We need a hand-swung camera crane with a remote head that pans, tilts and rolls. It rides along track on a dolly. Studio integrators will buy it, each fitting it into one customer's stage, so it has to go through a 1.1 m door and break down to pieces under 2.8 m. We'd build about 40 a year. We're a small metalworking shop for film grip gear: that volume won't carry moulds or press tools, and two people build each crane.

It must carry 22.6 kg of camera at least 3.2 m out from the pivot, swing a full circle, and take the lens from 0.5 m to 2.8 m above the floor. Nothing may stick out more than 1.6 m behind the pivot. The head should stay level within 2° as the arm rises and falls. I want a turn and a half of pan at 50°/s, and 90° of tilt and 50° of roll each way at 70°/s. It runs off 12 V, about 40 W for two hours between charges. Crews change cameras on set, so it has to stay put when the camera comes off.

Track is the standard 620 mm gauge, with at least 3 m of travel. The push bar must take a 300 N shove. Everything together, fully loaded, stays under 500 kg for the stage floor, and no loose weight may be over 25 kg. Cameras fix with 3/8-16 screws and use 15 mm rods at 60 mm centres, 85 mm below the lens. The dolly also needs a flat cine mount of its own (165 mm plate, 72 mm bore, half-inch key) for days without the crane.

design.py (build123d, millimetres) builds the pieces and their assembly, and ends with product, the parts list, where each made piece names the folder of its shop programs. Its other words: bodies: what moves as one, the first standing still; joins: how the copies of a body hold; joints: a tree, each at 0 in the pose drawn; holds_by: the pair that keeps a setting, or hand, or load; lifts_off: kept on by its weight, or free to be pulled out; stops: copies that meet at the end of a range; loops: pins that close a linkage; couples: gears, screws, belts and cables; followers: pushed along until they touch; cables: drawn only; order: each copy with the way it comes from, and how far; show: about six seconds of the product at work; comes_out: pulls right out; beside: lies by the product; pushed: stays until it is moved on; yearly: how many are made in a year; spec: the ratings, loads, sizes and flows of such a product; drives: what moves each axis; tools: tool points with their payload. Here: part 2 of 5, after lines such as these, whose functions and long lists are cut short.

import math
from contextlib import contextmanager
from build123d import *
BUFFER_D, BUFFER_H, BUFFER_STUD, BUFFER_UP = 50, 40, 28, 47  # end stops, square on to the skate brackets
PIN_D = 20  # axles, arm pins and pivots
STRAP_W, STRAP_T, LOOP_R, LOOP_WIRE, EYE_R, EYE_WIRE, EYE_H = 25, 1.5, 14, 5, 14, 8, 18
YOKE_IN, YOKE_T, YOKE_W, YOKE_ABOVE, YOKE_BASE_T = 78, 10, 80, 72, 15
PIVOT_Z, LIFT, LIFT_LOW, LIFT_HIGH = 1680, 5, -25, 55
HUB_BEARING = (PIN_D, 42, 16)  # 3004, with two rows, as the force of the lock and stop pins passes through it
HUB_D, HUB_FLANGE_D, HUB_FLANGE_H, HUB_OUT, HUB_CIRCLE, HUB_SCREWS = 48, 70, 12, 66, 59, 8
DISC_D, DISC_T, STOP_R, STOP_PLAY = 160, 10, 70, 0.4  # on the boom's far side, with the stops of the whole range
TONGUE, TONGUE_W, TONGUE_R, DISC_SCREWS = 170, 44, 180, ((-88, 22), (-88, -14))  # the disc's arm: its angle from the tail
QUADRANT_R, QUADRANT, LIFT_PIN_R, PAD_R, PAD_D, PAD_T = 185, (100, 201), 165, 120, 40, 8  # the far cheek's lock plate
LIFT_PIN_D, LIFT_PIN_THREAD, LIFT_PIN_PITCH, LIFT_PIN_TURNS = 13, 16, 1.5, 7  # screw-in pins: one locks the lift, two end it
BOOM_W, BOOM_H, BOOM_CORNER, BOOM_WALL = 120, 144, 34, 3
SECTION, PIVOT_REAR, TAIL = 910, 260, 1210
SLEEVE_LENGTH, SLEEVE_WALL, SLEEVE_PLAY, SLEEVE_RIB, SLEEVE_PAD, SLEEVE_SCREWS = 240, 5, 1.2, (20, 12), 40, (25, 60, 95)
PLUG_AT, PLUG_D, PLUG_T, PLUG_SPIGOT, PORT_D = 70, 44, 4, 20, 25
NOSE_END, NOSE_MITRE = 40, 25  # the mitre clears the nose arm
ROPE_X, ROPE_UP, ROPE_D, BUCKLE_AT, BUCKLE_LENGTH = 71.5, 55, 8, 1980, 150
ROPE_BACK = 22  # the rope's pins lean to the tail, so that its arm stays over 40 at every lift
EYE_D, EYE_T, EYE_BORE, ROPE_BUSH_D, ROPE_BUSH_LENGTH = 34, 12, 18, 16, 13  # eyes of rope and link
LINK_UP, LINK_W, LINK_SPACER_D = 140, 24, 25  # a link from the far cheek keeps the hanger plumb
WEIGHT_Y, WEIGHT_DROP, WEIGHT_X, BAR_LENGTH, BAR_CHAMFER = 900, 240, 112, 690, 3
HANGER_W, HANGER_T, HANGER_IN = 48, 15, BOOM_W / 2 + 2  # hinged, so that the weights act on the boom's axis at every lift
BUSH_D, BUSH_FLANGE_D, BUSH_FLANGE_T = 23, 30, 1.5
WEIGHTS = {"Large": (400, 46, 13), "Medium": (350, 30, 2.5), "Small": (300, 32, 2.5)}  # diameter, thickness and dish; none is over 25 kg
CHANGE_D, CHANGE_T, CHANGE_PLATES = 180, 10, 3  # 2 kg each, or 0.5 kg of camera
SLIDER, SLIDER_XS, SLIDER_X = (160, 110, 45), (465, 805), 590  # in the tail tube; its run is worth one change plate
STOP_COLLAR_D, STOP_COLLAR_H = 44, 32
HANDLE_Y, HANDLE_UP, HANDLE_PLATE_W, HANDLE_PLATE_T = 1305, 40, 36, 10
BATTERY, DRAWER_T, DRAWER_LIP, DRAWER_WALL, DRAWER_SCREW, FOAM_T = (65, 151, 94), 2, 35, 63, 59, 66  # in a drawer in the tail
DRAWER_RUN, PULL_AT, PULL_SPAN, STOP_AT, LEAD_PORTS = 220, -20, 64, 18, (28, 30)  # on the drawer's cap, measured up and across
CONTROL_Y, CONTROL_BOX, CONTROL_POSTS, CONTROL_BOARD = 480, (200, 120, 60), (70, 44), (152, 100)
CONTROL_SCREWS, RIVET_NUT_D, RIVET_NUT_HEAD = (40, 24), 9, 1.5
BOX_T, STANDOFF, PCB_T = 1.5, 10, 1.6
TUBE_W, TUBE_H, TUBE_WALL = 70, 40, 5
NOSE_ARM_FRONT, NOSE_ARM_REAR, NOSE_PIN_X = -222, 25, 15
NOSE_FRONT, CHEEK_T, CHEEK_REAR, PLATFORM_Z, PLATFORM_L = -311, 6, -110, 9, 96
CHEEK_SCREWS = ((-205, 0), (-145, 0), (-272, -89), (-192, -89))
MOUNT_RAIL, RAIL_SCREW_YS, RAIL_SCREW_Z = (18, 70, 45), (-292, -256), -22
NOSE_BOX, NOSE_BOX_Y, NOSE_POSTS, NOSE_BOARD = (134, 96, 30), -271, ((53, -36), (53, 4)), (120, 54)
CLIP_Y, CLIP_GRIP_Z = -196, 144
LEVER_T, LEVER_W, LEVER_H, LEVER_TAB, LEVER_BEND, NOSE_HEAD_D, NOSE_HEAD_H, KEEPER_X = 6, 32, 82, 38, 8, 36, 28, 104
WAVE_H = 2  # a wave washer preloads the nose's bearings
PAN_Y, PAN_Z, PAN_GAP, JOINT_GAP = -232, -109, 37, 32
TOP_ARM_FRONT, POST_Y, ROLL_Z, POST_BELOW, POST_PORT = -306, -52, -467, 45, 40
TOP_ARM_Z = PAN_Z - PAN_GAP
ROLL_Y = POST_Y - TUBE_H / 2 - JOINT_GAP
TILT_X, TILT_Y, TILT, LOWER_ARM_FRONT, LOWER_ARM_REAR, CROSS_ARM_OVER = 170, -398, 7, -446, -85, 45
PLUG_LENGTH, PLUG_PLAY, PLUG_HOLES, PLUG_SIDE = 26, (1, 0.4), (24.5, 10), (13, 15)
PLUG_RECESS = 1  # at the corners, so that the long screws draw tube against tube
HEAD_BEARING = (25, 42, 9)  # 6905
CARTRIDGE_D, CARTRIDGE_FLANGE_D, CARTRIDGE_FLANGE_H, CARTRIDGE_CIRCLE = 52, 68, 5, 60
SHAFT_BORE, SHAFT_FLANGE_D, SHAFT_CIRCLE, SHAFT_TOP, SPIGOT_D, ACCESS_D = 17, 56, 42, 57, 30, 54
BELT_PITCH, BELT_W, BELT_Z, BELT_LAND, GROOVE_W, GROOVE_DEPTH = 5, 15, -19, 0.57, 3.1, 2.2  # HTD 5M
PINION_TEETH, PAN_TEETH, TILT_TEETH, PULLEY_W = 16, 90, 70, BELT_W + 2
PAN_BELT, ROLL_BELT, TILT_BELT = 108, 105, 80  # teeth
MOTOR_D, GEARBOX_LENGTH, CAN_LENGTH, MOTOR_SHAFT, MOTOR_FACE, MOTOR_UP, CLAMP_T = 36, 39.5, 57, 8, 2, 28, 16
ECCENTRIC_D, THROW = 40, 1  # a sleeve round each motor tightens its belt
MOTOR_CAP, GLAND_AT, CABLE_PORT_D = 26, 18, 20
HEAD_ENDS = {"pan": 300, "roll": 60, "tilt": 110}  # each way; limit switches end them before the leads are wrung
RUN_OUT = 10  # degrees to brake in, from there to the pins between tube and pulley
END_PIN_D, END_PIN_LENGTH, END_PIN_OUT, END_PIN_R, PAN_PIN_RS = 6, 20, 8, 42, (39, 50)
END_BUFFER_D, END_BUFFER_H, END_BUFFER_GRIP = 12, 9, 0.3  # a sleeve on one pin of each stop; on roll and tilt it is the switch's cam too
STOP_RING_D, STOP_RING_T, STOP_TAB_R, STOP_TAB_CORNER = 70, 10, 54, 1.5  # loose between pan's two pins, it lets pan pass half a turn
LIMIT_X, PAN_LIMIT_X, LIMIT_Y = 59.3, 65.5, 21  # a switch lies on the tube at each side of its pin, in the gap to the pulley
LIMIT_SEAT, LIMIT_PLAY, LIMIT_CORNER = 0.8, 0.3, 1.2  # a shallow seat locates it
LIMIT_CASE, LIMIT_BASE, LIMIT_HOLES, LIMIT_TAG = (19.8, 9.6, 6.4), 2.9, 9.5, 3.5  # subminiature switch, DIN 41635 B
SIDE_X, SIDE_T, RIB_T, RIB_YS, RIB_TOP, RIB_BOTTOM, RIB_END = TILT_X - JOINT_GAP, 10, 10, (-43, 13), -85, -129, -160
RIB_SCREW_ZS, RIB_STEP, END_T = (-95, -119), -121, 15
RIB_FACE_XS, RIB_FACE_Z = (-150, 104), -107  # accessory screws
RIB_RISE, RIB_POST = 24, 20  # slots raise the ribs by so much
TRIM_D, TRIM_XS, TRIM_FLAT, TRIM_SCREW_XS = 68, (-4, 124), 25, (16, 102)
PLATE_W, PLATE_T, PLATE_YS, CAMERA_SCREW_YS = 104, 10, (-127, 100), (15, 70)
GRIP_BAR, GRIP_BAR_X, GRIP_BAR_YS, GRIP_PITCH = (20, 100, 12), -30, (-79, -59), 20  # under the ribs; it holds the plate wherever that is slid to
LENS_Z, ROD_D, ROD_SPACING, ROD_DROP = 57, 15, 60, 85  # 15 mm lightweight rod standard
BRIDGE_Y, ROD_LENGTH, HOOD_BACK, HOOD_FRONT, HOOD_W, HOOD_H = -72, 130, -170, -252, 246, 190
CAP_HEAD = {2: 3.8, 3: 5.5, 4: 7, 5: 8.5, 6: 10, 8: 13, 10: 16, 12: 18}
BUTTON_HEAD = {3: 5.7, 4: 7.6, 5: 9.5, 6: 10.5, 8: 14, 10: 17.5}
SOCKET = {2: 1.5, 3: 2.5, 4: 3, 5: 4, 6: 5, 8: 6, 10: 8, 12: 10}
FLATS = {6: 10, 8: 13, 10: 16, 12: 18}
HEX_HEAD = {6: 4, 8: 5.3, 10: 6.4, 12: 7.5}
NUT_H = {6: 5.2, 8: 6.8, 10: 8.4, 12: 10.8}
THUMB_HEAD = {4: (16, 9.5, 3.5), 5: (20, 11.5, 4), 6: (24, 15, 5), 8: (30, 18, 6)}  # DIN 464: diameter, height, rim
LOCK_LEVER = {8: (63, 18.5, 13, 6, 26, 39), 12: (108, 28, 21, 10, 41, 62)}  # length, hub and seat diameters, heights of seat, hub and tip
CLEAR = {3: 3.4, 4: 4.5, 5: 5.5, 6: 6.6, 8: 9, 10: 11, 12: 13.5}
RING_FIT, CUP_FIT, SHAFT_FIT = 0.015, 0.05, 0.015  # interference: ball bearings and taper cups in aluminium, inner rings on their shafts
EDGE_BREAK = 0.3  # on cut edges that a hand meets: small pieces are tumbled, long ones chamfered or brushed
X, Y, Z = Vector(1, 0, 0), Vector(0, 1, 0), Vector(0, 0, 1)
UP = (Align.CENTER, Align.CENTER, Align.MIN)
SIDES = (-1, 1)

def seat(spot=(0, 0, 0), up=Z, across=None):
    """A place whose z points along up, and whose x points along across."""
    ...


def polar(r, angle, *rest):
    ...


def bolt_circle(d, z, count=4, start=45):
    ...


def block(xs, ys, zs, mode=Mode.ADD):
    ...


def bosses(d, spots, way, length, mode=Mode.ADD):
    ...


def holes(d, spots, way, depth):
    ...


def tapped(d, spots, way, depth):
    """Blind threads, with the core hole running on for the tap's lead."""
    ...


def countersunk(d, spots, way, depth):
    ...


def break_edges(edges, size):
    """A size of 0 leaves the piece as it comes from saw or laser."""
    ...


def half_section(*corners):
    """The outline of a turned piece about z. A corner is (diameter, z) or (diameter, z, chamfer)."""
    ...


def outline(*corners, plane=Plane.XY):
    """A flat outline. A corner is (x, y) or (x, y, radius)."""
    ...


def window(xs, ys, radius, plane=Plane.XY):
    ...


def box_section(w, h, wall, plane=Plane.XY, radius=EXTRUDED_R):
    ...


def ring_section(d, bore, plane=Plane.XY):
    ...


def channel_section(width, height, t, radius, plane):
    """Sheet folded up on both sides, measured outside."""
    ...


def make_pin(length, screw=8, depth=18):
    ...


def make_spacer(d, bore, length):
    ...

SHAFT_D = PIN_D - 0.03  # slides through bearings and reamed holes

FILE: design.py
HUB_SPACER = 2 * (HUB_OUT - HUB_BEARING[2])


def make_hub_spacer():
    """Between the inner rings; its length is cut to suit the hubs as fitted."""
    return make_spacer(27, 21, HUB_SPACER)


def make_boom_hub():
    """z = 0 is the inside of the boom's wall."""
    out, od, width = HUB_OUT - BOOM_W / 2 + BOOM_WALL, HUB_BEARING[1] - RING_FIT, HUB_BEARING[2]
    with BuildPart() as hub:
        revolve(half_section((37, -HUB_FLANGE_H), (HUB_FLANGE_D, -HUB_FLANGE_H, 0.5), (HUB_FLANGE_D, 0, 0.5), (HUB_D - 0.2, 0), (HUB_D - 0.2, out, 0.5), (od, out, 0.5), (od, out - width), (37, out - width)), Axis.Z)
        holes(5, bolt_circle(HUB_CIRCLE, 0, HUB_SCREWS), -Z, HUB_FLANGE_H)
    return hub.part


def make_brake_disc():
    """x runs to the tail, y up. The gap in its rim ends the whole range on the stop pin; its tongue takes the lock lever and the lift pins."""
    spare, gap, half = math.degrees(STOP_PLAY / STOP_R), PIN_D + 2 * STOP_PLAY, TONGUE_W / 2
    first, last = LIFT_LOW - 90 + spare, LIFT_HIGH - 90 - spare
    tongue = outline((40, -66), (PAD_R + 20, -half, 30), (TONGUE_R, -half, 5), (TONGUE_R, half, 5), (PAD_R + 20, half, 30), (40, 66)).rotate(Axis.Z, TONGUE)
    with BuildPart() as disc:
        with BuildSketch():
            Circle(DISC_D / 2)
            add(tongue)
            Circle(HUB_D / 2 + 0.25, mode=Mode.SUBTRACT)
            with BuildLine(mode=Mode.PRIVATE) as swing:
                CenterArc((0, 0), STOP_R, first, last - first)
            SlotArc(swing.wire(), gap, mode=Mode.SUBTRACT)
            with Locations(*[Rot(0, 0, end) * Pos(STOP_R, 0) for end in (first, last)]):
                Rectangle(gap, gap, align=(Align.MIN, Align.CENTER), mode=Mode.SUBTRACT)
        extrude(amount=DISC_T)
        holes(CLEAR[5], bolt_circle(HUB_CIRCLE, 0, HUB_SCREWS), Z, DISC_T)
        holes(8.2, [(x, y, 0) for x, y in DISC_SCREWS], Z, DISC_T)
        holes(12, [polar(PAD_R, TONGUE, 0)], Z, DISC_T)
        holes(LIFT_PIN_D + 0.5, [polar(LIFT_PIN_R, TONGUE, 0)], Z, DISC_T)
    return disc.part


def make_backing_bar():
    """Inside the boom's wall, behind the disc's tongue."""
    (x, high), (_, low) = DISC_SCREWS
    with BuildPart() as bar:
        extrude(window((x - 10, x + 10), (low - 10, high + 10), 3), DISC_T)
        holes(8, [(x, y, 0) for x, y in DISC_SCREWS], Z, DISC_T)
    return bar.part


def make_brake_pad():
    """One lies on each face of the far cheek."""
    with BuildPart() as pad:
        revolve(half_section((12.2, 0), (PAD_D, 0, 0.5), (PAD_D, PAD_T, 0.5), (12.2, PAD_T)), Axis.Z)
    return pad.part


# ---------------------------------------------------------------- boom: x runs to the tail, the side walls face z


def octagon(inset, plane=Plane.YZ):
    """The boom's outline, drawn in by inset all round."""
    up, side, corner = BOOM_H / 2 - inset, BOOM_W / 2 - inset, BOOM_CORNER - inset * (2 - math.sqrt(2))
    half = [(up, corner - side), (up, side - corner), (up - corner, side), (corner - up, side)]
    return outline(*[(sign * u, sign * v, 2) for sign in (1, -1) for u, v in half], plane=plane)


def boom_section(inset, wall, start):
    plane = Plane.YZ.offset(start)
    return octagon(inset, plane) - octagon(inset + wall, plane)


def side_holes(d, spots):
    holes(d, [(x, y, -BOOM_W / 2) for x, y, *_ in spots], Z, BOOM_W)


def top_holes(d, spots):
    holes(d, [(x, BOOM_H / 2, z) for x, z in spots], -Y, BOOM_H / 4)


def make_boom_tube(start, end, port=None, hub_screws=0):
    """Takes a sleeve at its rear end, and joint plugs or the nose at its front."""
    with BuildPart() as tube:
        extrude(boom_section(0, BOOM_WALL, start), end - start, X)
        top_holes(8.2, [(end - back, 0) for back in SLEEVE_SCREWS])
        if start <= -SECTION or not hub_screws:
            top_holes(8.2, [(start + back, 0) for back in SLEEVE_SCREWS])
            side_holes(PLUG_SPIGOT, [(start + PLUG_AT, 0)])
        else:
            split(bisect_by=Plane((-NOSE_END, 0, 0), z_dir=polar(1, NOSE_MITRE, 0)), keep=Keep.TOP)
            top_holes(16, [(-6, side * NOSE_PIN_X) for side in SIDES])  # key holes for the nose arm's screws
        if hub_screws:
            side_holes(HUB_D, [(0, 0)])
            side_holes(CLEAR[5], bolt_circle(HUB_CIRCLE, 0, hub_screws))
        if port:
            holes(PORT_D, [(port, 0, BOOM_W / 2)], -Z, BOOM_WALL)
    return tube.part


FRONT_PORT, MIDDLE_PORT = 250, 365


def make_pivot_tube():
    blank, wall = make_boom_tube(-SECTION, PIVOT_REAR, hub_screws=HUB_SCREWS), -BOOM_W / 2
    with BuildPart() as tube:
        add(blank)
        holes(8.2, [(x, y, wall) for x, y in DISC_SCREWS], Z, BOOM_WALL)
        holes(CLEAR[12], [polar(PAD_R, TONGUE, wall)], Z, BOOM_WALL)  # room for the lock lever's stud
    return tube.part


def make_middle_tube():
    return make_boom_tube(0, SECTION, MIDDLE_PORT)


def make_front_tube(edge=EDGE_BREAK):
    blank = make_boom_tube(-NOSE_END - BOOM_H / 2, SECTION, FRONT_PORT, hub_screws=HUB_SCREWS // 2)
    with BuildPart() as tube:
        add(blank)
        if edge:
            fillet(tube.faces().filter_by(Axis((0, 0, 0), polar(1, NOSE_MITRE, 0))).edges(), edge)
    return tube.part


TAIL_SLEEVE = TAIL - SLEEVE_LENGTH / 2  # carries the handles and the battery's drawer


def control_screws(z):
    return [(a * CONTROL_SCREWS[0], b * CONTROL_SCREWS[1], z) for a in SIDES for b in SIDES]


def slider_slot():
    """As seen from under the tail; its ends stop the thumb screw."""
    with BuildSketch() as slot:
        with Locations((sum(SLIDER_XS) / 2, 0)):
            SlotOverall(SLIDER_XS[1] - SLIDER_XS[0] + 8, CLEAR[8])
    return slot.sketch


def make_tail_tube():
    slot = Plane.XZ.offset(BOOM_H / 2) * slider_slot()
    with BuildPart() as tube:
        extrude(boom_section(0, BOOM_WALL, PIVOT_REAR), TAIL - PIVOT_REAR, X)
        top_holes(8.2, [(PIVOT_REAR + back, 0) for back in SLEEVE_SCREWS])
        side_holes(PLUG_SPIGOT, [(x, 0) for x in (PIVOT_REAR + PLUG_AT, TAIL_SLEEVE - PLUG_AT, TAIL_SLEEVE + PLUG_AT)])
        side_holes(PIN_D + 0.5, [(WEIGHT_Y, 0)])
        holes(RIVET_NUT_D, [(CONTROL_Y + x, y, z) for x, y, z in control_screws(-BOOM_W / 2)], Z, BOOM_WALL)
        extrude(slot, BOOM_WALL, Y, mode=Mode.SUBTRACT)
    return tube.part


SLEEVE_BORE = BOOM_WALL + SLEEVE_PLAY + SLEEVE_WALL  # in from the boom's outline


def make_joint_sleeve():
    """Free in the tubes but for a pad under the top wall: there its screws take the pull in shear, while the tubes' ends butt below."""
    (width, depth), half = SLEEVE_RIB, SLEEVE_LENGTH / 2
    up, out = BOOM_H / 2 - SLEEVE_BORE, BOOM_W / 2 - SLEEVE_BORE
    with BuildPart() as sleeve:
        extrude(boom_section(BOOM_WALL + SLEEVE_PLAY, SLEEVE_WALL, -half), SLEEVE_LENGTH, X)
        block((-half, half), (up, BOOM_H / 2 - BOOM_WALL), (-SLEEVE_PAD / 2, SLEEVE_PAD / 2))
        for side in SIDES:
            block((-half, half), (side * (up - depth), side * up), (-width / 2, width / 2))
            block((-half, half), (-width / 2, width / 2), (side * (out - depth), side * out))
        tapped(5, [(half, side * DRAWER_SCREW, 0) for side in SIDES], -X, 16)
        top_holes(8, [(side * back, 0) for side in SIDES for back in SLEEVE_SCREWS])
        side_holes(8, [(side * PLUG_AT, 0) for side in SIDES])
    return sleeve.part


def make_joint_plug():
    """Its spigot passes the wall and bears on the sleeve."""
    reach = BOOM_WALL + SLEEVE_PLAY
    with BuildPart() as plug:
        revolve(half_section((8.2, -reach), (PLUG_SPIGOT - 0.1, -reach, 0.8), (PLUG_SPIGOT - 0.1, 0), (PLUG_D, 0), (PLUG_D, PLUG_T, 1.5), (8.2, PLUG_T)), Axis.Z)
    return plug.part


def make_hanger(up):
    with BuildPart() as hanger:
        with BuildSketch():
            SlotCenterPoint((0, (up - WEIGHT_DROP) / 2), (0, up), HANGER_W)
        extrude(amount=HANGER_T)
        holes(BUSH_D, [(0, 0, 0)], Z, HANGER_T)
        holes(PIN_D + 0.5, [(0, -WEIGHT_DROP, 0)], Z, HANGER_T)
        if up:
            holes(10.2, [(0, up, 0)], Z, HANGER_T)
    return hanger.part


def make_weight_hanger():
    return make_hanger(0)


def make_link_hanger():
    return make_hanger(LINK_UP)


def make_hanger_link():
    """With yoke, boom and hanger it makes a parallelogram, so the weights cannot swing."""
    with BuildPart() as link:
        with BuildSketch():
            with Locations((WEIGHT_Y / 2, 0)):
                Rectangle(WEIGHT_Y, LINK_W)
            with Locations((0, 0), (WEIGHT_Y, 0)):
                Circle(EYE_D / 2)
        extrude(amount=EYE_T)
        holes(EYE_BORE, [(0, 0, 0), (WEIGHT_Y, 0, 0)], Z, EYE_T)
    return link.part


LINK_SPACER = YOKE_IN + YOKE_T - HANGER_IN - HANGER_T


def make_link_spacer():
    return make_spacer(LINK_SPACER_D, 10.2, LINK_SPACER)


HANGER_PIN = 2 * (HANGER_IN + HANGER_T) + 1


def make_hanger_pin():
    return make_pin(HANGER_PIN, 12, 22)


def make_hanger_spacer():
    return make_spacer(35, 21, 2 * HANGER_IN)


def make_weight_bar():
    """At each end there is room for one more medium and one more small plate, which the full payload asks for."""
    with BuildPart() as bar:
        Cylinder(PIN_D / 2, BAR_LENGTH)
        chamfer(bar.edges().filter_by(GeomType.CIRCLE), BAR_CHAMFER)
    return bar.part


def make_weight_spacer():
    return make_spacer(35, 21, WEIGHT_X - HANGER_IN - HANGER_T)


def make_weight(size):
    """Dished on both faces, and drafted from the middle."""
    d, t, dish = WEIGHTS[size]
    face = [(d - 2, t / 2), (d - 44, t / 2), (d - 56, t / 2 - dish), (92, t / 2 - dish), (80, t / 2), (PIN_D + 1, t / 2)]
    corners = [(d / 2, 0), *[(dia / 2, z, 4) for dia, z in face[:-1]], (face[-1][0] / 2, t / 2)]
    with BuildPart() as weight:
        revolve(outline(*corners, *[(c[0], -c[1], *c[2:]) for c in corners[:0:-1]], plane=Plane.XZ), Axis.Z)
    return weight.part


def make_large_weight():
    return make_weight("Large")


def make_medium_weight():
    return make_weight("Medium")


def make_small_weight():
    return make_weight("Small")


def make_change_plate():
    return make_spacer(CHANGE_D, PIN_D + 1, CHANGE_T)


def make_sliding_weight():
    """Lies on the tail tube's floor, at y = 0."""
    length, height, width = SLIDER
    with BuildPart() as weight:
        block((-length / 2, length / 2), (0, height), (-width / 2, width / 2))
        tapped(8, [(0, 0, 0)], Y, 23)
    return weight.part


def make_weight_collar():
    with BuildPart() as collar:
        revolve(half_section((PIN_D + 0.2, 0), (STOP_COLLAR_D, 0, 1), (STOP_COLLAR_D, STOP_COLLAR_H, 1), (PIN_D + 0.2, STOP_COLLAR_H)), Axis.Z)
        holes(8, [(STOP_COLLAR_D / 2, 0, STOP_COLLAR_H / 2)], -X, STOP_COLLAR_D / 2)
    return collar.part


# ---------------------------------------------------------------- nose


def make_nose_shaft():
    head, end = YOKE_IN + LEVER_T, -HUB_OUT - WAVE_H
    with BuildPart() as shaft:
        revolve(half_section((0, end), (SHAFT_D, end, 1), (SHAFT_D, head), (NOSE_HEAD_D - 8, head), (NOSE_HEAD_D - 8, head + 6), (NOSE_HEAD_D, head + 6, 1), (NOSE_HEAD_D, head + NOSE_HEAD_H, 3), (0, head + NOSE_HEAD_H)), Axis.Z)
        tapped(8, [(0, 0, end)], Z, 18)
        holes(8, [(0, PIN_D / 2, side * NOSE_PIN_X) for side in SIDES], -Y, PIN_D)
        holes(8, [(0, NOSE_HEAD_D / 2, KEEPER_X)], -Y, NOSE_HEAD_D)
    return shaft.part


def make_level_lever():
    t = LEVER_T
    with BuildPart() as lever:
        extrude(outline((0, 0), (LEVER_H, 0, LEVER_BEND + t), (LEVER_H, LEVER_TAB), (LEVER_H - t, LEVER_TAB), (LEVER_H - t, t, LEVER_BEND), (0, t), plane=Plane.XZ), LEVER_W / 2, both=True)
        bosses(NOSE_HEAD_D + 2, [(0, 0, 0)], Z, t)
        with BuildSketch():
            SlotCenterPoint((ROPE_UP / 2, -ROPE_BACK / 2), (0, 0), LEVER_W - 4)
        extrude(amount=t)
        holes(PIN_D + 0.2, [(0, 0, 0)], Z, t)
        holes(10.2, [(ROPE_UP, -ROPE_BACK, 0)], Z, t)
        holes(CLEAR[8], [(LEVER_H, 0, KEEPER_X - YOKE_IN)], -X, t)
    return lever.part


def make_rope_bush():
    """The journal of an eye of rope or link, with two flats for a 19 mm spanner."""
    d, length = ROPE_BUSH_D - 0.03, ROPE_BUSH_LENGTH
    with BuildPart() as bush:
        revolve(half_section((10, 0), (d, 0, 0.3), (d, length), (24, length), (24, length + 3), (10, length + 3)), Axis.Z)
        for side in SIDES:
            block((-12, 12), (side * 9.5, side * 12), (length, length + 3), Mode.SUBTRACT)
    return bush.part


def make_plain_bush():
    return make_spacer(EYE_BORE + 0.04, ROPE_BUSH_D + 0.03, EYE_T)


def head_tube(start, end):
    """All tubes of nose and head run along x, with their wide walls at z = 0 and z = TUBE_H."""
    extrude(box_section(TUBE_W, TUBE_H, TUBE_WALL, Plane((start, 0, TUBE_H / 2), x_dir=Y, z_dir=X)), end - start)


def limit_screws(x, z):
    return [(x, side * LIMIT_Y + along * LIMIT_HOLES / 2, z) for side in SIDES for along in SIDES]


def limit_seats(x):
    length, h, _ = LIMIT_CASE
    with BuildSketch() as seats:
        with Locations(*[(x + LIMIT_BASE - h / 2, side * LIMIT_Y) for side in SIDES]):
            RectangleRounded(h + LIMIT_PLAY, length + LIMIT_PLAY, LIMIT_CORNER + LIMIT_PLAY)
    return seats.sketch


def cartridge_seat(pin_r=END_PIN_R, limit_x=LIMIT_X):
    holes(CARTRIDGE_D, [(0, 0, 0)], Z, TUBE_H)
    holes(4, bolt_circle(CARTRIDGE_CIRCLE, TUBE_H), -Z, TUBE_WALL)
    holes(END_PIN_D, [(pin_r, 0, 0)], Z, TUBE_WALL)
    extrude(limit_seats(limit_x), LIMIT_SEAT, mode=Mode.SUBTRACT)
    holes(2, limit_screws(limit_x, 0), Z, TUBE_WALL)


def pulley_seat():
    """The pulley lies on the upper wall; key and cables pass the lower one."""
    holes(SPIGOT_D, [(0, 0, TUBE_H)], -Z, TUBE_WALL)
    holes(CLEAR[5], bolt_circle(SHAFT_CIRCLE, TUBE_H), -Z, TUBE_WALL)
    holes(ACCESS_D, [(0, 0, 0)], Z, TUBE_WALL)


def plug_seat(end, inward):
    holes(CLEAR[5], [(end + inward * PLUG_SIDE[1], side * PLUG_SIDE[0], 0) for side in SIDES], Z, TUBE_H)


def corner_spots(x, z):
    return [(x + along * PLUG_HOLES[1], side * PLUG_HOLES[0], z) for along in SIDES for side in SIDES]


def clamp_seat(x, side):
    holes(5, [(x + along * PLUG_HOLES[0], side * TUBE_W / 2, TUBE_H / 2 - PLUG_HOLES[1]) for along in SIDES], Y * -side, TUBE_WALL)


def pitch_radius(teeth):
    return teeth * BELT_PITCH / (2 * math.pi)


def centres(teeth, belt):
    """The distance at which a belt of so many teeth is taut."""
    large, small, c = pitch_radius(teeth), pitch_radius(PINION_TEETH), belt * BELT_PITCH / 4
    for _ in range(20):
        a = math.asin((large - small) / c)
        c += (belt * BELT_PITCH - 2 * c * math.cos(a) - math.pi * (large + small) - 2 * a * (large - small)) / 2
    return c

MOTOR_OFF = TUBE_W / 2 + MOTOR_UP
PAN_MOTOR = centres(PAN_TEETH, PAN_BELT)
ROLL_MOTOR = math.sqrt(centres(TILT_TEETH, ROLL_BELT) ** 2 - MOTOR_OFF**2)
TILT_MOTOR = math.sqrt(centres(TILT_TEETH, TILT_BELT) ** 2 - MOTOR_OFF**2)
POST_TOP = TOP_ARM_Z - TUBE_H - ROLL_Z
CORNER_Y = ROLL_Y - TUBE_H / 2 - TILT_Y


def make_nose_arm():
    with BuildPart() as arm:
        head_tube(NOSE_ARM_FRONT, NOSE_ARM_REAR)
        holes(PIN_D + 0.5, [(0, -TUBE_W / 2, TUBE_H / 2)], Y, TUBE_W)
        holes(8.1, [(0, side * NOSE_PIN_X, 0) for side in SIDES], Z, TUBE_H)
        holes(5, [(y, -TUBE_W / 2, TUBE_H / 2 + z) for y, z in CHEEK_SCREWS[:2]], Y, TUBE_W)
        holes(MOTOR_D + 6, [(PAN_Y + PAN_MOTOR, 0, 0)], Z, TUBE_WALL)  # room for the pan motor's tail
    return arm.part


def make_pan_tube():
    with BuildPart() as tube:
        head_tube(NOSE_FRONT - PAN_Y, PAN_MOTOR - MOTOR_UP)
        cartridge_seat(PAN_PIN_RS[1], PAN_LIMIT_X)
        plug_seat(NOSE_FRONT - PAN_Y, 1)
        plug_seat(PAN_MOTOR - MOTOR_UP, -1)
        holes(5, [(y - PAN_Y, -TUBE_W / 2, z - PAN_Z) for y, z in CHEEK_SCREWS[2:]], Y, TUBE_W)
    return tube.part


def make_top_arm():
    with BuildPart() as arm:
        head_tube(TOP_ARM_FRONT - PAN_Y, POST_Y + TUBE_H / 2 - PAN_Y)
        pulley_seat()
        holes(CLEAR[5], corner_spots(POST_Y - PAN_Y, 0), Z, TUBE_H)
    return arm.part


def make_drop_post(edge=EDGE_BREAK):
    with BuildPart() as post:
        head_tube(-POST_BELOW, POST_TOP)
        break_edges(post.faces().filter_by(Plane.YZ).edges(), edge)
        pulley_seat()
        break_edges(post.faces().sort_by(Axis.Z)[0].inner_wires().edges(), edge)
        plug_seat(POST_TOP - PLUG_RECESS, -1)
        holes(CABLE_PORT_D, [(POST_TOP - POST_PORT - 4, 0, TUBE_H)], -Z, TUBE_WALL)
        holes(6.6, [(POST_TOP - POST_PORT + along * 12, side * 24, TUBE_H) for along in (-1, 0.5) for side in SIDES], -Z, TUBE_WALL)
    return post.part


def make_cross_arm():
    with BuildPart() as arm:
        head_tube(-CROSS_ARM_OVER, TILT_X)
        cartridge_seat()
        plug_seat(TILT_X - PLUG_RECESS, -1)
        clamp_seat(ROLL_MOTOR, 1)
    return arm.part


def make_lower_arm(edge=EDGE_BREAK):
    with BuildPart() as arm:
        head_tube(LOWER_ARM_FRONT - TILT_Y, LOWER_ARM_REAR - TILT_Y)
        break_edges(arm.faces().filter_by(Plane.YZ).edges(), edge)
        cartridge_seat()
        holes(CLEAR[5], corner_spots(CORNER_Y, 0), Z, TUBE_H)
        clamp_seat(TILT_MOTOR, 1)
        holes(4, [(LOWER_ARM_FRONT - TILT_Y + 7, side * 16, TUBE_H) for side in SIDES], -Z, TUBE_WALL)  # for accessories
    return arm.part


INSERT_W, INSERT_H = TUBE_W - 2 * TUBE_WALL - PLUG_PLAY[0], TUBE_H - 2 * TUBE_WALL - PLUG_PLAY[1]


def make_tube_plug():
    """Its outer face is z = 0."""
    with BuildPart() as plug:
        Box(INSERT_W, INSERT_H, PLUG_LENGTH, align=UP)
        holes(5, [(across, along, 0) for along, across, _ in corner_spots(0, 0)], Z, PLUG_LENGTH)
        holes(5, [(side * PLUG_SIDE[0], -INSERT_H / 2, PLUG_SIDE[1]) for side in SIDES], Y, INSERT_H)
    return plug.part


def make_crush_block():
    with BuildPart() as body:
        Box(TUBE_H, INSERT_W, INSERT_H)
        holes(CLEAR[5], corner_spots(0, -INSERT_H / 2), Z, INSERT_H)
    return body.part


def make_pivot_block():
    with BuildPart() as body:
        Box(2 * NOSE_ARM_REAR, INSERT_W, INSERT_H)
        holes(PIN_D, [(0, -INSERT_W / 2, 0)], Y, INSERT_W)
        holes(8.1, [(0, side * NOSE_PIN_X, -INSERT_H / 2) for side in SIDES], Z, INSERT_H)
    return body.part


def make_nose_cheek():
    """x runs to the boom, y up."""
    step, low = CLIP_Y + 16, PAN_Z + 2
    with BuildPart() as cheek:
        extrude(outline((NOSE_FRONT, low), (-176, low, 8), (-176, -32, 12), (CHEEK_REAR, -32, 8), (CHEEK_REAR, 25, 8), (step, 25, 3), (step, PLATFORM_Z, 1), (NOSE_FRONT, PLATFORM_Z)), CHEEK_T)
        extrude(window((-272, -190), (-72, -38), 8), CHEEK_T, mode=Mode.SUBTRACT)
        holes(CLEAR[5], [(y, z, 0) for y, z in CHEEK_SCREWS], Z, CHEEK_T)
        holes(6, [(y, RAIL_SCREW_Z, 0) for y in RAIL_SCREW_YS], Z, CHEEK_T)
    return cheek.part


MOUNT_X = TUBE_W / 2 + CHEEK_T + MOUNT_RAIL[0] / 2
MOUNT_KNOB_Z, PLATFORM_SCREW_YS = -12, (-282, -250)


def make_mount_rail():
    w, length, h = MOUNT_RAIL
    with BuildPart() as rail:
        block((-w / 2, w / 2), (NOSE_FRONT, NOSE_FRONT + length), (PLATFORM_Z - h, PLATFORM_Z))
        holes(CLEAR[6], [(-w / 2, y, RAIL_SCREW_Z) for y in RAIL_SCREW_YS], X, w)
        tapped(5, [(0, NOSE_FRONT, MOUNT_KNOB_Z)], Y, 12)
        tapped(5, [(0, y, PLATFORM_Z) for y in PLATFORM_SCREW_YS], -Z, 12)
    return rail.part


def make_front_plate():
    ear, half = MOUNT_X + MOUNT_RAIL[0] / 2, TUBE_W / 2 + 1
    side = [(half, PAN_Z, 3), (half, -40, 10), (ear, -24, 6), (ear, PLATFORM_Z, 2), (30, PLATFORM_Z, 4), (20, -4, 6)]
    with BuildPart() as plate:
        extrude(outline(*side, *[(-x, y, r) for x, y, r in side[::-1]]), CHEEK_T)
        extrude(window((-24, 24), (-62, -14), 5), CHEEK_T, mode=Mode.SUBTRACT)
        holes(CLEAR[5], [(x, PAN_Z + TUBE_H / 2 + y, 0) for y, x, _ in corner_spots(0, 0)] + [(s * MOUNT_X, MOUNT_KNOB_Z, 0) for s in SIDES], Z, CHEEK_T)
        holes(3, [(x, PAN_Z + TUBE_H / 2 + y, 0) for x, y, _ in bolt_circle(20, 0, 8, 0)] + [(s * 28, z, 0) for s in SIDES for z in (-12, -64)], Z, CHEEK_T)
        holes(6, [(0, PAN_Z + TUBE_H / 2, 0)], Z, CHEEK_T)
    return plate.part


NOSE_PORT_Y = 24  # cable way down to the pan shaft


def make_platform():
    with BuildPart() as platform:
        extrude(window((-MOUNT_X - 12, MOUNT_X + 12), (-PLATFORM_L / 2, PLATFORM_L / 2), 4), CHEEK_T)
        countersunk(5, [(side * MOUNT_X, y - NOSE_BOX_Y, CHEEK_T) for side in SIDES for y in PLATFORM_SCREW_YS], -Z, CHEEK_T)
        holes(3, [(side * x, y, 0) for side in SIDES for x, y in NOSE_POSTS], Z, CHEEK_T)
        holes(CABLE_PORT_D, [(0, NOSE_PORT_Y, 0)], Z, CHEEK_T)
    return platform.part


# ---------------------------------------------------------------- head joints: z = 0 is the tube's wall that faces the pulley


def make_bearing_housing():
    top, body, od, width = TUBE_H + CARTRIDGE_FLANGE_H, CARTRIDGE_D - 0.05, HEAD_BEARING[1] - RING_FIT, HEAD_BEARING[2]
    with BuildPart() as housing:
        revolve(half_section((od, 0, 0.3), (body, 0, 0.8), (body, TUBE_H), (CARTRIDGE_FLANGE_D, TUBE_H), (CARTRIDGE_FLANGE_D, top, 1), (od, top, 0.3), (od, top - width), (od - 3, top - width), (od - 3, width), (od, width)), Axis.Z)
        holes(CLEAR[4], bolt_circle(CARTRIDGE_CIRCLE, TUBE_H), Z, CARTRIDGE_FLANGE_H)
    return housing.part


def make_head_shaft():
    d, nut = HEAD_BEARING[0], TUBE_H + CARTRIDGE_FLANGE_H
    with BuildPart() as shaft:
        revolve(half_section((SHAFT_BORE, -12, 1), (d - 0.05, -12, 0.5), (d - 0.05, -8), (SHAFT_FLANGE_D, -8, 0.5), (SHAFT_FLANGE_D, -2, 0.5), (28.6, -2), (28.6, 0), (d + SHAFT_FIT, 0), (d + SHAFT_FIT, nut - 1), (d - 2.4, nut - 1), (d - 2.4, nut + 2), (d, nut + 2), (d, SHAFT_TOP, 1), (SHAFT_BORE, SHAFT_TOP, 1)), Axis.Z)
        holes(5, bolt_circle(SHAFT_CIRCLE, -8), Z, 6)
    return shaft.part


def make_bearing_spacer():
    """Between the inner rings, so that the shaft nut is tightened on solid metal."""
    length = TUBE_H + CARTRIDGE_FLANGE_H - 2 * HEAD_BEARING[2]
    with BuildPart() as spacer:
        revolve(half_section((HEAD_BEARING[0] + 0.2, 0), (28.6, 0, 0.3), (28.6, length, 0.3), (HEAD_BEARING[0] + 0.2, length)), Axis.Z)
    return spacer.part


def grooves(teeth, z):
    """The grooves of an HTD pulley; one lies on +x."""
    tip = pitch_radius(teeth) - BELT_LAND
    with BuildSketch(Plane.XY.offset(z)) as cuts:
        with PolarLocations(tip, teeth):
            SlotOverall(2 * GROOVE_DEPTH, GROOVE_W)
    return cuts.sketch


def pin_angle(r, d=END_PIN_D):
    """Half of what an end pin or its buffer takes up, as seen from the axis."""
    return math.degrees(math.asin(d / 2 / r))


PULLEY_FACE = BELT_Z + PULLEY_W / 2
PULLEY_PINS = {"pan": [(PAN_PIN_RS[0], 0)], **{name: [polar(END_PIN_R, side * (HEAD_ENDS[name] + RUN_OUT + pin_angle(END_PIN_R) + pin_angle(END_PIN_R, END_BUFFER_D))) for side in SIDES] for name in ("roll", "tilt")}}


def make_pulley(teeth, gap, reach, pins):
    d, top, low, spigot = 2 * (pitch_radius(teeth) - BELT_LAND), PULLEY_FACE, BELT_Z - PULLEY_W / 2, SPIGOT_D - 0.1
    with BuildPart() as pulley:
        revolve(half_section((SHAFT_BORE, -gap - reach, 1), (spigot, -gap - reach, 0.5), (spigot, -gap), (SHAFT_FLANGE_D, -gap, 0.5), (SHAFT_FLANGE_D, low), (d, low), (d, top), (SHAFT_FLANGE_D, top), (SHAFT_FLANGE_D, -8, 0.5), (HEAD_BEARING[0], -8, 0.5), (HEAD_BEARING[0], -12.5), (SHAFT_BORE, -12.5)), Axis.Z)
        extrude(grooves(teeth, low), PULLEY_W, mode=Mode.SUBTRACT)
        holes(CLEAR[5], bolt_circle(SHAFT_CIRCLE, -gap), Z, gap)
        holes(END_PIN_D, [(x, y, top) for x, y in pins], -Z, PULLEY_W)
    return pulley.part


def make_pan_pulley():
    return make_pulley(PAN_TEETH, PAN_GAP, TUBE_H - 2 * TUBE_WALL, PULLEY_PINS["pan"])


def make_tilt_pulley():
    """Serves roll too, with its pins in the other pair of holes."""
    return make_pulley(TILT_TEETH, JOINT_GAP, TUBE_WALL - 0.5, PULLEY_PINS["roll"] + PULLEY_PINS["tilt"])


def make_stop_ring():
    """It slips so lightly on the pulley that a switch's roller holds its tab back. Only the pulley's pin pushes the tab under the roller, and on toward the buffer."""
    half = (360 - HEAD_ENDS["pan"] - RUN_OUT - pin_angle(PAN_PIN_RS[0]) - pin_angle(PAN_PIN_RS[1], END_BUFFER_D)) / 2
    wedge = outline((0, 0), polar(2 * STOP_TAB_R, 180 - half), polar(2 * STOP_TAB_R, 180 + half))
    with BuildPart() as ring:
        with BuildSketch():
            Circle(STOP_TAB_R)
            add(wedge, mode=Mode.INTERSECT)
            fillet([vertices().sort_by(Axis.Y)[k] for k in (0, -1)], STOP_TAB_CORNER)
            Circle(STOP_RING_D / 2)
            Circle(SHAFT_FLANGE_D / 2 + 0.25, mode=Mode.SUBTRACT)
        extrude(amount=STOP_RING_T)
    return ring.part


CLAMP_EAR, CLAMP_SLIT = 17, 3.4


def clamp_outline():
    end = PLUG_HOLES[0] + 7
    foot = outline((-end, -MOTOR_UP), (end, -MOTOR_UP), (end, CLAMP_EAR, 1), (-end, CLAMP_EAR, 1))
    with BuildSketch() as shape:
        add(foot)
        Circle(ECCENTRIC_D / 2 + 3.5)
        for side in SIDES:
            fillet(shape.vertices().sort_by_distance((side * CLAMP_EAR, CLAMP_EAR, 0))[0], 3.5)
    return shape.sketch


def make_motor_clamp():
    """Two screws hold it down; the one that passes the slit pinches the motor's sleeve."""
    end, screw, shape = PLUG_HOLES[0] + 7, PLUG_HOLES[0], clamp_outline()
    with BuildPart() as clamp:
        extrude(shape, CLAMP_T)
        holes(ECCENTRIC_D, [(0, 0, 0)], Z, CLAMP_T)
        block((-end, 0), (-CLAMP_SLIT / 2, CLAMP_SLIT / 2), (0, CLAMP_T), Mode.SUBTRACT)
        holes(CLEAR[5], [(side * screw, -MOTOR_UP, CLAMP_T / 2) for side in SIDES], Y, MOTOR_UP + CLAMP_EAR)
    return clamp.part


def make_motor_sleeve():
    """Turned in its clamp, it moves the motor by its throw either way."""
    with BuildPart() as sleeve:
        Cylinder(ECCENTRIC_D / 2 - 0.01, CLAMP_T, align=UP)
        holes(MOTOR_D, [(THROW, 0, 0)], Z, CLAMP_T)
        block((-ECCENTRIC_D, 0), (-CLAMP_SLIT / 2, CLAMP_SLIT / 2), (0, CLAMP_T), Mode.SUBTRACT)
    return sleeve.part


# ---------------------------------------------------------------- cradle

RIB_FRONT, RIB_REAR = RIB_YS[0] - RIB_T / 2, RIB_YS[1] + RIB_T / 2


def rib_slots():
    low, high = min(RIB_SCREW_ZS), max(RIB_SCREW_ZS) + RIB_RISE
    with BuildSketch() as slots:
        with Locations(*[(y, (low + high) / 2) for y in RIB_YS]):
            SlotCenterToCenter(high - low, CLEAR[5], rotation=90)
    return slots.sketch


def make_side_plate():
    """x runs to the camera's rear, y up."""
    with BuildPart() as plate:
        extrude(outline((RIB_FRONT - 2, RIB_BOTTOM, 3), (RIB_REAR + 2, RIB_BOTTOM, 3), (RIB_REAR + 2, -62, 20), (36, -30, 20), (36, 36, 30), (RIB_FRONT - 2, 36, 40)), SIDE_T)
        holes(SPIGOT_D, [(0, 0, 0)], Z, SIDE_T)
        countersunk(5, bolt_circle(SHAFT_CIRCLE, 0), Z, SIDE_T)
        extrude(rib_slots(), SIDE_T, mode=Mode.SUBTRACT)
    return plate.part


def make_cradle_rib():
    start, rungs = SIDE_X - SIDE_T, [min(RIB_SCREW_ZS) + k * RIB_RISE for k in range(4)]
    post = [(start, rungs[-1] + 7), (start - RIB_POST, rungs[-1] + 7, 5), (start - RIB_POST, RIB_TOP, 10)]
    with BuildPart() as rib:
        extrude(outline((RIB_END, RIB_BOTTOM), (start, RIB_BOTTOM), *post, (RIB_STEP, RIB_TOP, 3), (RIB_STEP, -68, 3), (RIB_END, -68)), RIB_T)
        for xs, zs in (((-141, -92), (-121, -104)), ((-150, -129), (-89, -76)), ((-30, -2), (-121, -104)), ((60, 92), (-121, -104))):
            extrude(window(xs, zs, 5), RIB_T, mode=Mode.SUBTRACT)
        tapped(5, [(start, z, RIB_T / 2) for z in rungs], -X, 12)
        tapped(5, [(RIB_END, z, RIB_T / 2) for z in RIB_SCREW_ZS], X, 12)
        tapped(5, [(x, RIB_BOTTOM, RIB_T / 2) for x in TRIM_SCREW_XS], Y, 12)
        holes(5, [(x, RIB_FACE_Z, 0) for x in RIB_FACE_XS], Z, RIB_T)
    return rib.part


def make_cradle_end():
    """Steel, to weigh against the lower arm about the roll axis."""
    with BuildPart() as plate:
        extrude(window((RIB_FRONT, RIB_REAR), (RIB_BOTTOM, -68), 2), END_T)
        holes(CLEAR[5], [(y, z, 0) for y in RIB_YS for z in RIB_SCREW_ZS], Z, END_T)
    return plate.part


BRIDGE_SCREW_X = 15


def make_camera_plate():
    """It slides on the ribs with camera and rods: across to balance roll, and 50 fore or aft to balance tilt."""
    with BuildPart() as plate:
        extrude(window((-PLATE_W / 2, PLATE_W / 2), PLATE_YS, 6), PLATE_T)
        with BuildSketch():
            with Locations(*[(0, y) for y in CAMERA_SCREW_YS]):
                SlotOverall(40, 10, rotation=90)  # for 3/8-16 camera screws
        extrude(amount=PLATE_T, mode=Mode.SUBTRACT)
        holes(6, [(GRIP_BAR_X, GRIP_BAR_YS[0] + k * GRIP_PITCH, 0) for k in range(-2, 4)], Z, PLATE_T)
        countersunk(5, [(side * BRIDGE_SCREW_X, BRIDGE_Y, 0) for side in SIDES], Z, PLATE_T)
    return plate.part


def make_clamp_bar():
    with BuildPart() as bar:
        Box(*GRIP_BAR, align=UP)
        holes(CLEAR[6], [(0, side * GRIP_PITCH / 2, 0) for side in SIDES], Z, GRIP_BAR[2])
    return bar.part


ROD_Z, CAMERA_Z, BRIDGE_T = LENS_Z - ROD_DROP, RIB_TOP + PLATE_T, 20


def make_rod_bracket():
    with BuildPart() as bracket:
        block((-48, 48), (-BRIDGE_T / 2, BRIDGE_T / 2), (CAMERA_Z, ROD_Z + 14))
        holes(ROD_D + 0.5, [(side * ROD_SPACING / 2, -BRIDGE_T / 2, ROD_Z) for side in SIDES], Y, BRIDGE_T)
        tapped(5, [(side * BRIDGE_SCREW_X, 0, CAMERA_Z) for side in SIDES], Z, 12)
        for side in SIDES:
            holes(5, [(side * 48, 0, ROD_Z)], X * -side, 48 - ROD_SPACING / 2)
    return bracket.part


def make_lens_rod():
    with BuildPart() as rod:
        Cylinder(ROD_D / 2, ROD_LENGTH, align=UP)
    return rod.part


def make_trim_weight():
    """Hangs under the cradle to bring a tall camera's centre down to the tilt axis."""
    start, end = TRIM_XS
    with BuildPart() as weight:
        revolve(half_section((0, start), (TRIM_D, start, 6), (TRIM_D, end, 14), (0, end)), Axis.Z)
        block((-TRIM_D, TRIM_D), (TRIM_FLAT, TRIM_D), TRIM_XS, Mode.SUBTRACT)
        spots = [(0, -TRIM_D / 2, x) for x in TRIM_SCREW_XS]
        holes(CLEAR[5], spots, Y, TRIM_D)
        holes(10, spots, Y, TRIM_D / 2 + TRIM_FLAT - 25)
    return weight.part


# ---------------------------------------------------------------- controls


def box_height(size):
    return 2 * BOX_T + STANDOFF + PCB_T + size[2]


def nose_posts(z):
    return [(side * x, y, z) for side in SIDES for x, y in NOSE_POSTS]


def control_posts(z):
    return [(a * CONTROL_POSTS[0], b * CONTROL_POSTS[1], z) for a in SIDES for b in SIDES]


SOCKET_D, NOSE_SOCKET_Z, CONTROL_SOCKET_Z = 16, 24, 48  # GX16
# Each lead has its own count of pins, so that no plug enters another's socket
NOSE_SOCKETS = {"lens": (9, -28, -1), "pan": (3, 22, -1), "lens in": (7, -14, 1), "motors": (8, 14, 1)}  # pins, x, and front or rear wall
CONTROL_SOCKETS = {"lens": (7, -1, -20), "motors": (8, -1, 20), "battery": (4, 1, 39), "stop": (2, 1, 13), "joystick": (6, 1, -13), "focus": (5, 1, -39)}  # pins, end wall, and y
CONTROL_HEADERS = {"battery": (54, 36), "switch": (42, 22), "stop": (-20, 18), "pan": (-64, 22), "roll": (-64, 2), "tilt": (-64, -18), "lens": (-48, -40), "joystick": (64, 4), "focus": (64, -20), "speed": (44, -40), "ramp": (28, -40)}
NOSE_HEADERS = {"motors": (34, 18), "lens in": (-34, 18), "roll": (-7, 18), "tilt": (7, 18), "pan": (32, 0), "lens": (-28, -5)}
NOSE_VENTS = (((-54, -18), 11), ((36, 58), 17))  # in the front wall: from and to, and height; slots for its ribs
NOSE_LAMP = (-9, -14)  # on the board
SWITCH_AT, KNOBS_AT = (-38, -28), ((30, 24), (30, -24))


def make_nose_tray():
    w, length, _ = NOSE_BOX
    with BuildPart() as tray:
        extrude(channel_section(length, box_height(NOSE_BOX) - BOX_T - 0.3, BOX_T, BOX_T, Plane.YZ), w / 2 - 2 * BOX_T, both=True)
        holes(CLEAR[3], nose_posts(0), Z, BOX_T)
        holes(CABLE_PORT_D, [(0, NOSE_PORT_Y, 0)], Z, BOX_T)
        for _, x, wall in NOSE_SOCKETS.values():
            holes(SOCKET_D + 0.3, [(x, wall * length / 2, NOSE_SOCKET_Z)], Y * -wall, BOX_T)
        for xs, z in NOSE_VENTS:
            extrude(window(xs, (z - 1.5, z + 1.5), 1, Plane.XZ.offset(length / 2)), BOX_T, Y, mode=Mode.SUBTRACT)
    return tray.part


def make_nose_cover():
    with BuildPart() as cover:
        extrude(channel_section(NOSE_BOX[0], box_height(NOSE_BOX) - 0.5, BOX_T, BOX_T, Plane.XZ), NOSE_BOX[1] / 2, both=True)
        holes(CLEAR[3], nose_posts(0), Z, BOX_T)
        holes(5, [(-NOSE_LAMP[0], NOSE_LAMP[1] + NOSE_BOARD_Y, 0)], Z, BOX_T)
    return cover.part


def make_control_tray():
    length, w, _ = CONTROL_BOX
    with BuildPart() as tray:
        extrude(channel_section(length, box_height(CONTROL_BOX) - BOX_T - 0.3, BOX_T, BOX_T, Plane.XZ), w / 2 - 2 * BOX_T, both=True)
        holes(CLEAR[3], control_posts(0), Z, BOX_T)
        holes(CLEAR[6], control_screws(0), Z, BOX_T)
        for _, wall, y in CONTROL_SOCKETS.values():
            holes(SOCKET_D + 0.3, [(wall * length / 2, y, CONTROL_SOCKET_Z)], X * -wall, BOX_T)
    return tray.part


def make_control_cover():
    """Lies on its face, turned over about x."""
    with BuildPart() as cover:
        extrude(channel_section(CONTROL_BOX[1], box_height(CONTROL_BOX) - 0.5, BOX_T, BOX_T, Plane.YZ), CONTROL_BOX[0] / 2, both=True)
        holes(CLEAR[3], control_posts(0), Z, BOX_T)
        for d, (x, y) in ((6.3, SWITCH_AT), *[(7.3, spot) for spot in KNOBS_AT]):
            holes(d, [(x, -y, 0)], Z, BOX_T)
    return cover.part


def make_control_board():
    with BuildPart() as board:
        Box(*CONTROL_BOARD, PCB_T, align=UP)
        holes(3.2, control_posts(0), Z, PCB_T)
    return board.part


NOSE_BOARD_Y = (NOSE_POSTS[0][1] + NOSE_POSTS[1][1]) / 2


def make_nose_board():
    with BuildPart() as board:
        Box(*NOSE_BOARD, PCB_T, align=UP)
        holes(3.2, [(x, y - NOSE_BOARD_Y, 0) for x, y, _ in nose_posts(0)], Z, PCB_T)
    return board.part


DRAWER_W, DRAWER_LENGTH = BOOM_W - 2 * (SLEEVE_BORE + SLEEVE_RIB[1] + 0.3), BATTERY[1] + DRAWER_T + 2 * FOAM_T
DRAWER_DROP = BOOM_H / 2 - SLEEVE_BORE - SLEEVE_RIB[1] - 0.3  # it slides on the sleeve's lower rib
LEAD_PORT_D = 12


def make_battery_tray():
    """Its open end, at y = 0, is welded to the tail cap. The handles' rear screws stand in its slots, and stop it when the battery is clear."""
    t, front, screw = DRAWER_T, -DRAWER_LENGTH, TAIL_SLEEVE + PLUG_AT - TAIL
    bend = 3 * t  # clears the sleeve's lower bevels
    with BuildPart() as tray:
        extrude(channel_section(DRAWER_W, DRAWER_WALL, t, bend, Plane.XZ), DRAWER_LENGTH - 2 * t - 1)
        extrude(outline((0, 0), (front, 0, 2 * t), (front, DRAWER_LIP), (front + t, DRAWER_LIP), (front + t, t, t), (0, t), plane=Plane.YZ), DRAWER_W / 2 - bend - t - 1, both=True)
        with BuildSketch(Plane.YZ):
            with Locations((screw - DRAWER_RUN / 2, DRAWER_DROP)):
                SlotCenterToCenter(DRAWER_RUN, CLEAR[8])
        extrude(amount=DRAWER_W, both=True, mode=Mode.SUBTRACT)
    return tray.part


def lead_port(side, z):
    return (LEAD_PORTS[0], side * LEAD_PORTS[1], z)


def make_tail_cap():
    """x runs up."""
    with BuildPart() as cap:
        extrude(octagon(0, Plane.XY), DRAWER_T, Z)
        holes(CLEAR[5], [(side * DRAWER_SCREW, 0, 0) for side in SIDES], Z, DRAWER_T)
        holes(CLEAR[4], [(PULL_AT, side * PULL_SPAN / 2, 0) for side in SIDES], Z, DRAWER_T)
        holes(LEAD_PORT_D, [lead_port(side, 0) for side in SIDES], Z, DRAWER_T)
        holes(16.3, [(STOP_AT, 0, 0)], Z, DRAWER_T)
    return cap.part


CASE, CASE_POCKET, CASE_POCKET_Y, CASE_SCREW_YS, MODULE_SCREW = (56, 86, 44), (36, 36, 22), 14, (-32, -13), 23
GRIP_Z, GRIP_LENGTH, GRIP_SEAT = -10, 100, 75


def make_handle_plate():
    """x runs to the tail, y up from the boom's axis."""
    half, front, rear = HANDLE_PLATE_W / 2, TAIL_SLEEVE - PLUG_AT - HANDLE_PLATE_W / 2, HANDLE_Y + CASE_SCREW_YS[1] + HANDLE_PLATE_W / 2
    knee, rise = TAIL - 5, HANDLE_UP
    with BuildPart() as plate:
        extrude(outline((front, -half, 15), (knee + 15, -half, 20), (rear, rise - half, 15), (rear, rise + half, 15), (knee + rise, rise + half, 20), (knee, half, 20), (front, half, 15)), HANDLE_PLATE_T)
        holes(CLEAR[8], [(TAIL_SLEEVE + side * PLUG_AT, 0, 0) for side in SIDES], Z, HANDLE_PLATE_T)
        holes(8, [(HANDLE_Y + y, HANDLE_UP, 0) for y in CASE_SCREW_YS], Z, HANDLE_PLATE_T)
    return plate.part


def make_handle_case():
    """y runs to the tail, z up."""
    w, length, h = CASE
    with BuildPart() as case:
        Box(w, length, h)
        extrude(window((-CASE_POCKET[0] / 2, CASE_POCKET[0] / 2), (CASE_POCKET_Y - CASE_POCKET[1] / 2, CASE_POCKET_Y + CASE_POCKET[1] / 2), 5, Plane.XY.offset(h / 2)), -CASE_POCKET[2], mode=Mode.SUBTRACT)
        holes(CLEAR[8], [(-w / 2, y, 0) for y in CASE_SCREW_YS], X, w)
        tapped(10, [(0, length / 2, GRIP_Z)], -Y, 17)
        tapped(3, [(side * MODULE_SCREW, CASE_POCKET_Y, h / 2) for side in SIDES], -Z, 8)
        holes(6.5, [(0, CASE_POCKET_Y, -h / 2)], Z, h / 2)
    return case.part


def make_grip():
    with BuildPart() as grip:
        revolve(half_section((10.5, 0), (24, 0, 0.5), (24, 14), (30, 20), (30, GRIP_LENGTH, 3), (17, GRIP_LENGTH, 1), (17, GRIP_SEAT), (10.5, GRIP_SEAT)), Axis.Z)
    return grip.part


# ---------------------------------------------------------------- standard parts


def hexagon(flats, z, height, mode=Mode.ADD):
    with BuildSketch(Plane.XY.offset(z)) as shape:
        RegularPolygon(flats / 2, 6, major_radius=False)
    extrude(shape.sketch, height, mode=mode)


def make_cap_screw(d, length):
    with BuildPart() as screw:
        revolve(half_section((0, -length), (d, -length, 0.12 * d), (d, 0), (CAP_HEAD[d], 0), (CAP_HEAD[d], d, 0.08 * d), (0, d)), Axis.Z)
        hexagon(SOCKET[d], d, -0.55 * d, Mode.SUBTRACT)
    return screw.part


def make_button_screw(d, length):
    head, top = BUTTON_HEAD[d], 0.55 * d
    with BuildPart() as screw:
        revolve(half_section((0, -length), (d, -length, 0.12 * d), (d, 0), (head, 0), (head, 0.15 * top), (0.88 * head, 0.45 * top), (0.68 * head, 0.78 * top), (0.45 * head, top), (0, top)), Axis.Z)
        hexagon(0.62 * d, top, -0.35 * d, Mode.SUBTRACT)
    return screw.part


def make_countersunk_screw(d, length):
    with BuildPart() as screw:
        revolve(half_section((0, -length), (d, -length, 0.12 * d), (d, -0.62 * d), (2.24 * d, 0), (0, 0)), Axis.Z)
        hexagon(0.62 * d, 0, -0.4 * d, Mode.SUBTRACT)
    return screw.part


def make_hexagon_bolt(d, length):
    with BuildPart() as bolt:
        revolve(half_section((0, -length), (d, -length, 0.6), (d, 0), (0, 0)), Axis.Z)
        hexagon(FLATS[d], 0, HEX_HEAD[d])
    return bolt.part


def make_set_screw(d, length):
    with BuildPart() as screw:
        revolve(half_section((0, -length), (d, -length, 0.12 * d), (d, 0), (0, 0)), Axis.Z)
        hexagon(d / 2, 0, -d / 2, Mode.SUBTRACT)
    return screw.part


def make_threaded_rod(d, length):
    with BuildPart() as rod:
        bosses(d, [(0, 0, 0)], -Z, length)
    return rod.part


def make_nut(d, flats=None, height=None):
    with BuildPart() as nut:
        hexagon(flats or FLATS[d], 0, height or NUT_H[d])
        holes(d, [(0, 0, 0)], Z, 2 * d)
    return nut.part


def make_lock_nut(d):
    with BuildPart() as nut:
        hexagon(FLATS[d], 0, NUT_H[d])
        bosses(0.9 * FLATS[d], [(0, 0, NUT_H[d])], Z, 0.3 * d)
        holes(d, [(0, 0, 0)], Z, 2 * d)
    return nut.part


def make_shaft_nut(d, outside, face):
    with BuildPart() as nut:
        revolve(half_section((d, 0), (face, 0), (outside, 1.5), (outside, 7), (d, 7)), Axis.Z)
        with PolarLocations(outside / 2, 4):
            Box(4, 5, 14, mode=Mode.SUBTRACT)
    return nut.part


def make_standoff(length, stud):
    with BuildPart() as standoff:
        hexagon(5.5, 0, length)
        holes(3, [(0, 0, length)], -Z, 6 if stud else length)
        if stud:
            bosses(3, [(0, 0, 0)], -Z, stud)
    return standoff.part


def make_rivet_nut():
    """As set, with its bulge behind the boom's wall; its head's top is z = 0."""
    back = -RIVET_NUT_HEAD - BOOM_WALL
    with BuildPart() as nut:
        revolve(half_section((6.6, 0), (13, 0), (13, -RIVET_NUT_HEAD), (RIVET_NUT_D, -RIVET_NUT_HEAD), (RIVET_NUT_D, back), (12, back, 0.3), (12, -7.5, 0.8), (RIVET_NUT_D, -7.5), (RIVET_NUT_D, -15.5, 0.6), (6, -15.5), (6, -7.5), (6.6, -7.5)), Axis.Z)
    return nut.part

def make_flanged_bush():
    with BuildPart() as bush:
        revolve(half_section((PIN_D + 0.06, -BUSH_FLANGE_T), (BUSH_FLANGE_D, -BUSH_FLANGE_T), (BUSH_FLANGE_D, 0), (BUSH_D + 0.04, 0), (BUSH_D + 0.04, HANGER_T, 0.5), (PIN_D + 0.06, HANGER_T)), Axis.Z)
    return bush.part


def make_thumb_screw(d, length):
    head, height, rim = THUMB_HEAD[d]
    with BuildPart() as screw:
        revolve(half_section((0, -length), (d, -length, 0.12 * d), (d, 0), (2 * d, 0), (2 * d, height - rim), (head, height - rim, 0.5), (head, height, 0.5), (0, height)), Axis.Z)
    return screw.part


def star_grip(d, spot, way):
    with BuildSketch(Plane(seat(spot, way))) as lobes:
        Circle(d / 2)
        with PolarLocations(0.6 * d, 7):
            Circle(0.18 * d, mode=Mode.SUBTRACT)
    extrude(lobes.sketch, 0.3 * d)


def make_star_knob(length):
    with BuildPart() as knob:
        revolve(half_section((0, -length), (10, -length, 1), (10, 0), (18, 0), (20, 17), (0, 17)), Axis.Z)
        star_grip(50, (0, 0, 17), Z)
    return knob.part


def make_cross_knob():
    with BuildPart() as knob:
        revolve(half_section((0, -15), (8, -15, 1), (8, 0), (18, 0), (18, 20), (0, 20)), Axis.Z)
        with BuildSketch(Plane.XY.offset(18)):
            Circle(13)
            for turn in (45, 135):
                SlotOverall(50, 11, rotation=turn)
        extrude(amount=14)
        holes(12, [(0, 0, 32)], -Z, 2)
    return knob.part


def make_clamping_lever(length):
    with BuildPart() as lever:
        revolve(half_section((0, -length), (5, -length, 0.6), (5, 0), (10, 0), (10, 4), (13, 4), (13, 21, 2), (0, 21)), Axis.Z)
        extrude(outline((0, 11), (22, 19, 20), (50, 22, 2), (50, 28, 2), (20, 26, 20), (0, 19), plane=Plane.XZ), 4, both=True)
    return lever.part


def make_lock_lever(d, length):
    reach, hub, collar, foot, top, tip = LOCK_LEVER[d]
    t, root, knee = 0.4 * hub, 0.7 * top, 0.86 * top
    with BuildPart() as lever:
        revolve(half_section((0, -length), (d, -length, 0.12 * d), (d, 0), (collar, 0), (collar, foot), (hub, foot), (0.9 * hub, top, 2), (0, top)), Axis.Z)
        extrude(outline((0, root - t / 2), (0.3 * reach, knee - t / 2, 20), (reach, tip - t, 3), (reach, tip, 3), (0.3 * reach, knee + t / 2, 20), (0, root + t / 2), plane=Plane.XZ), 0.3 * hub, both=True)
    return lever.part


def make_eye_bolt():
    with BuildPart() as eye:
        revolve(half_section((0, -30), (8, -30, 1), (8, 0), (20, 0), (20, 4), (14, 6), (0, 6)), Axis.Z)
        with Locations(seat((0, 0, EYE_H + 0.1), Y)):
            Torus(EYE_R, EYE_WIRE / 2)
    return eye.part


def make_buffer():
    with BuildPart() as buffer:
        revolve(half_section((0, -BUFFER_STUD), (10, -BUFFER_STUD, 1), (10, 0), (BUFFER_D, 0), (BUFFER_D, BUFFER_H, 2), (0, BUFFER_H)), Axis.Z)
    return buffer.part


def make_spring_pin(d, length):
    with BuildPart() as pin:
        extrude(ring_section(d, 0.6 * d), length / 2, both=True)
    return pin.part
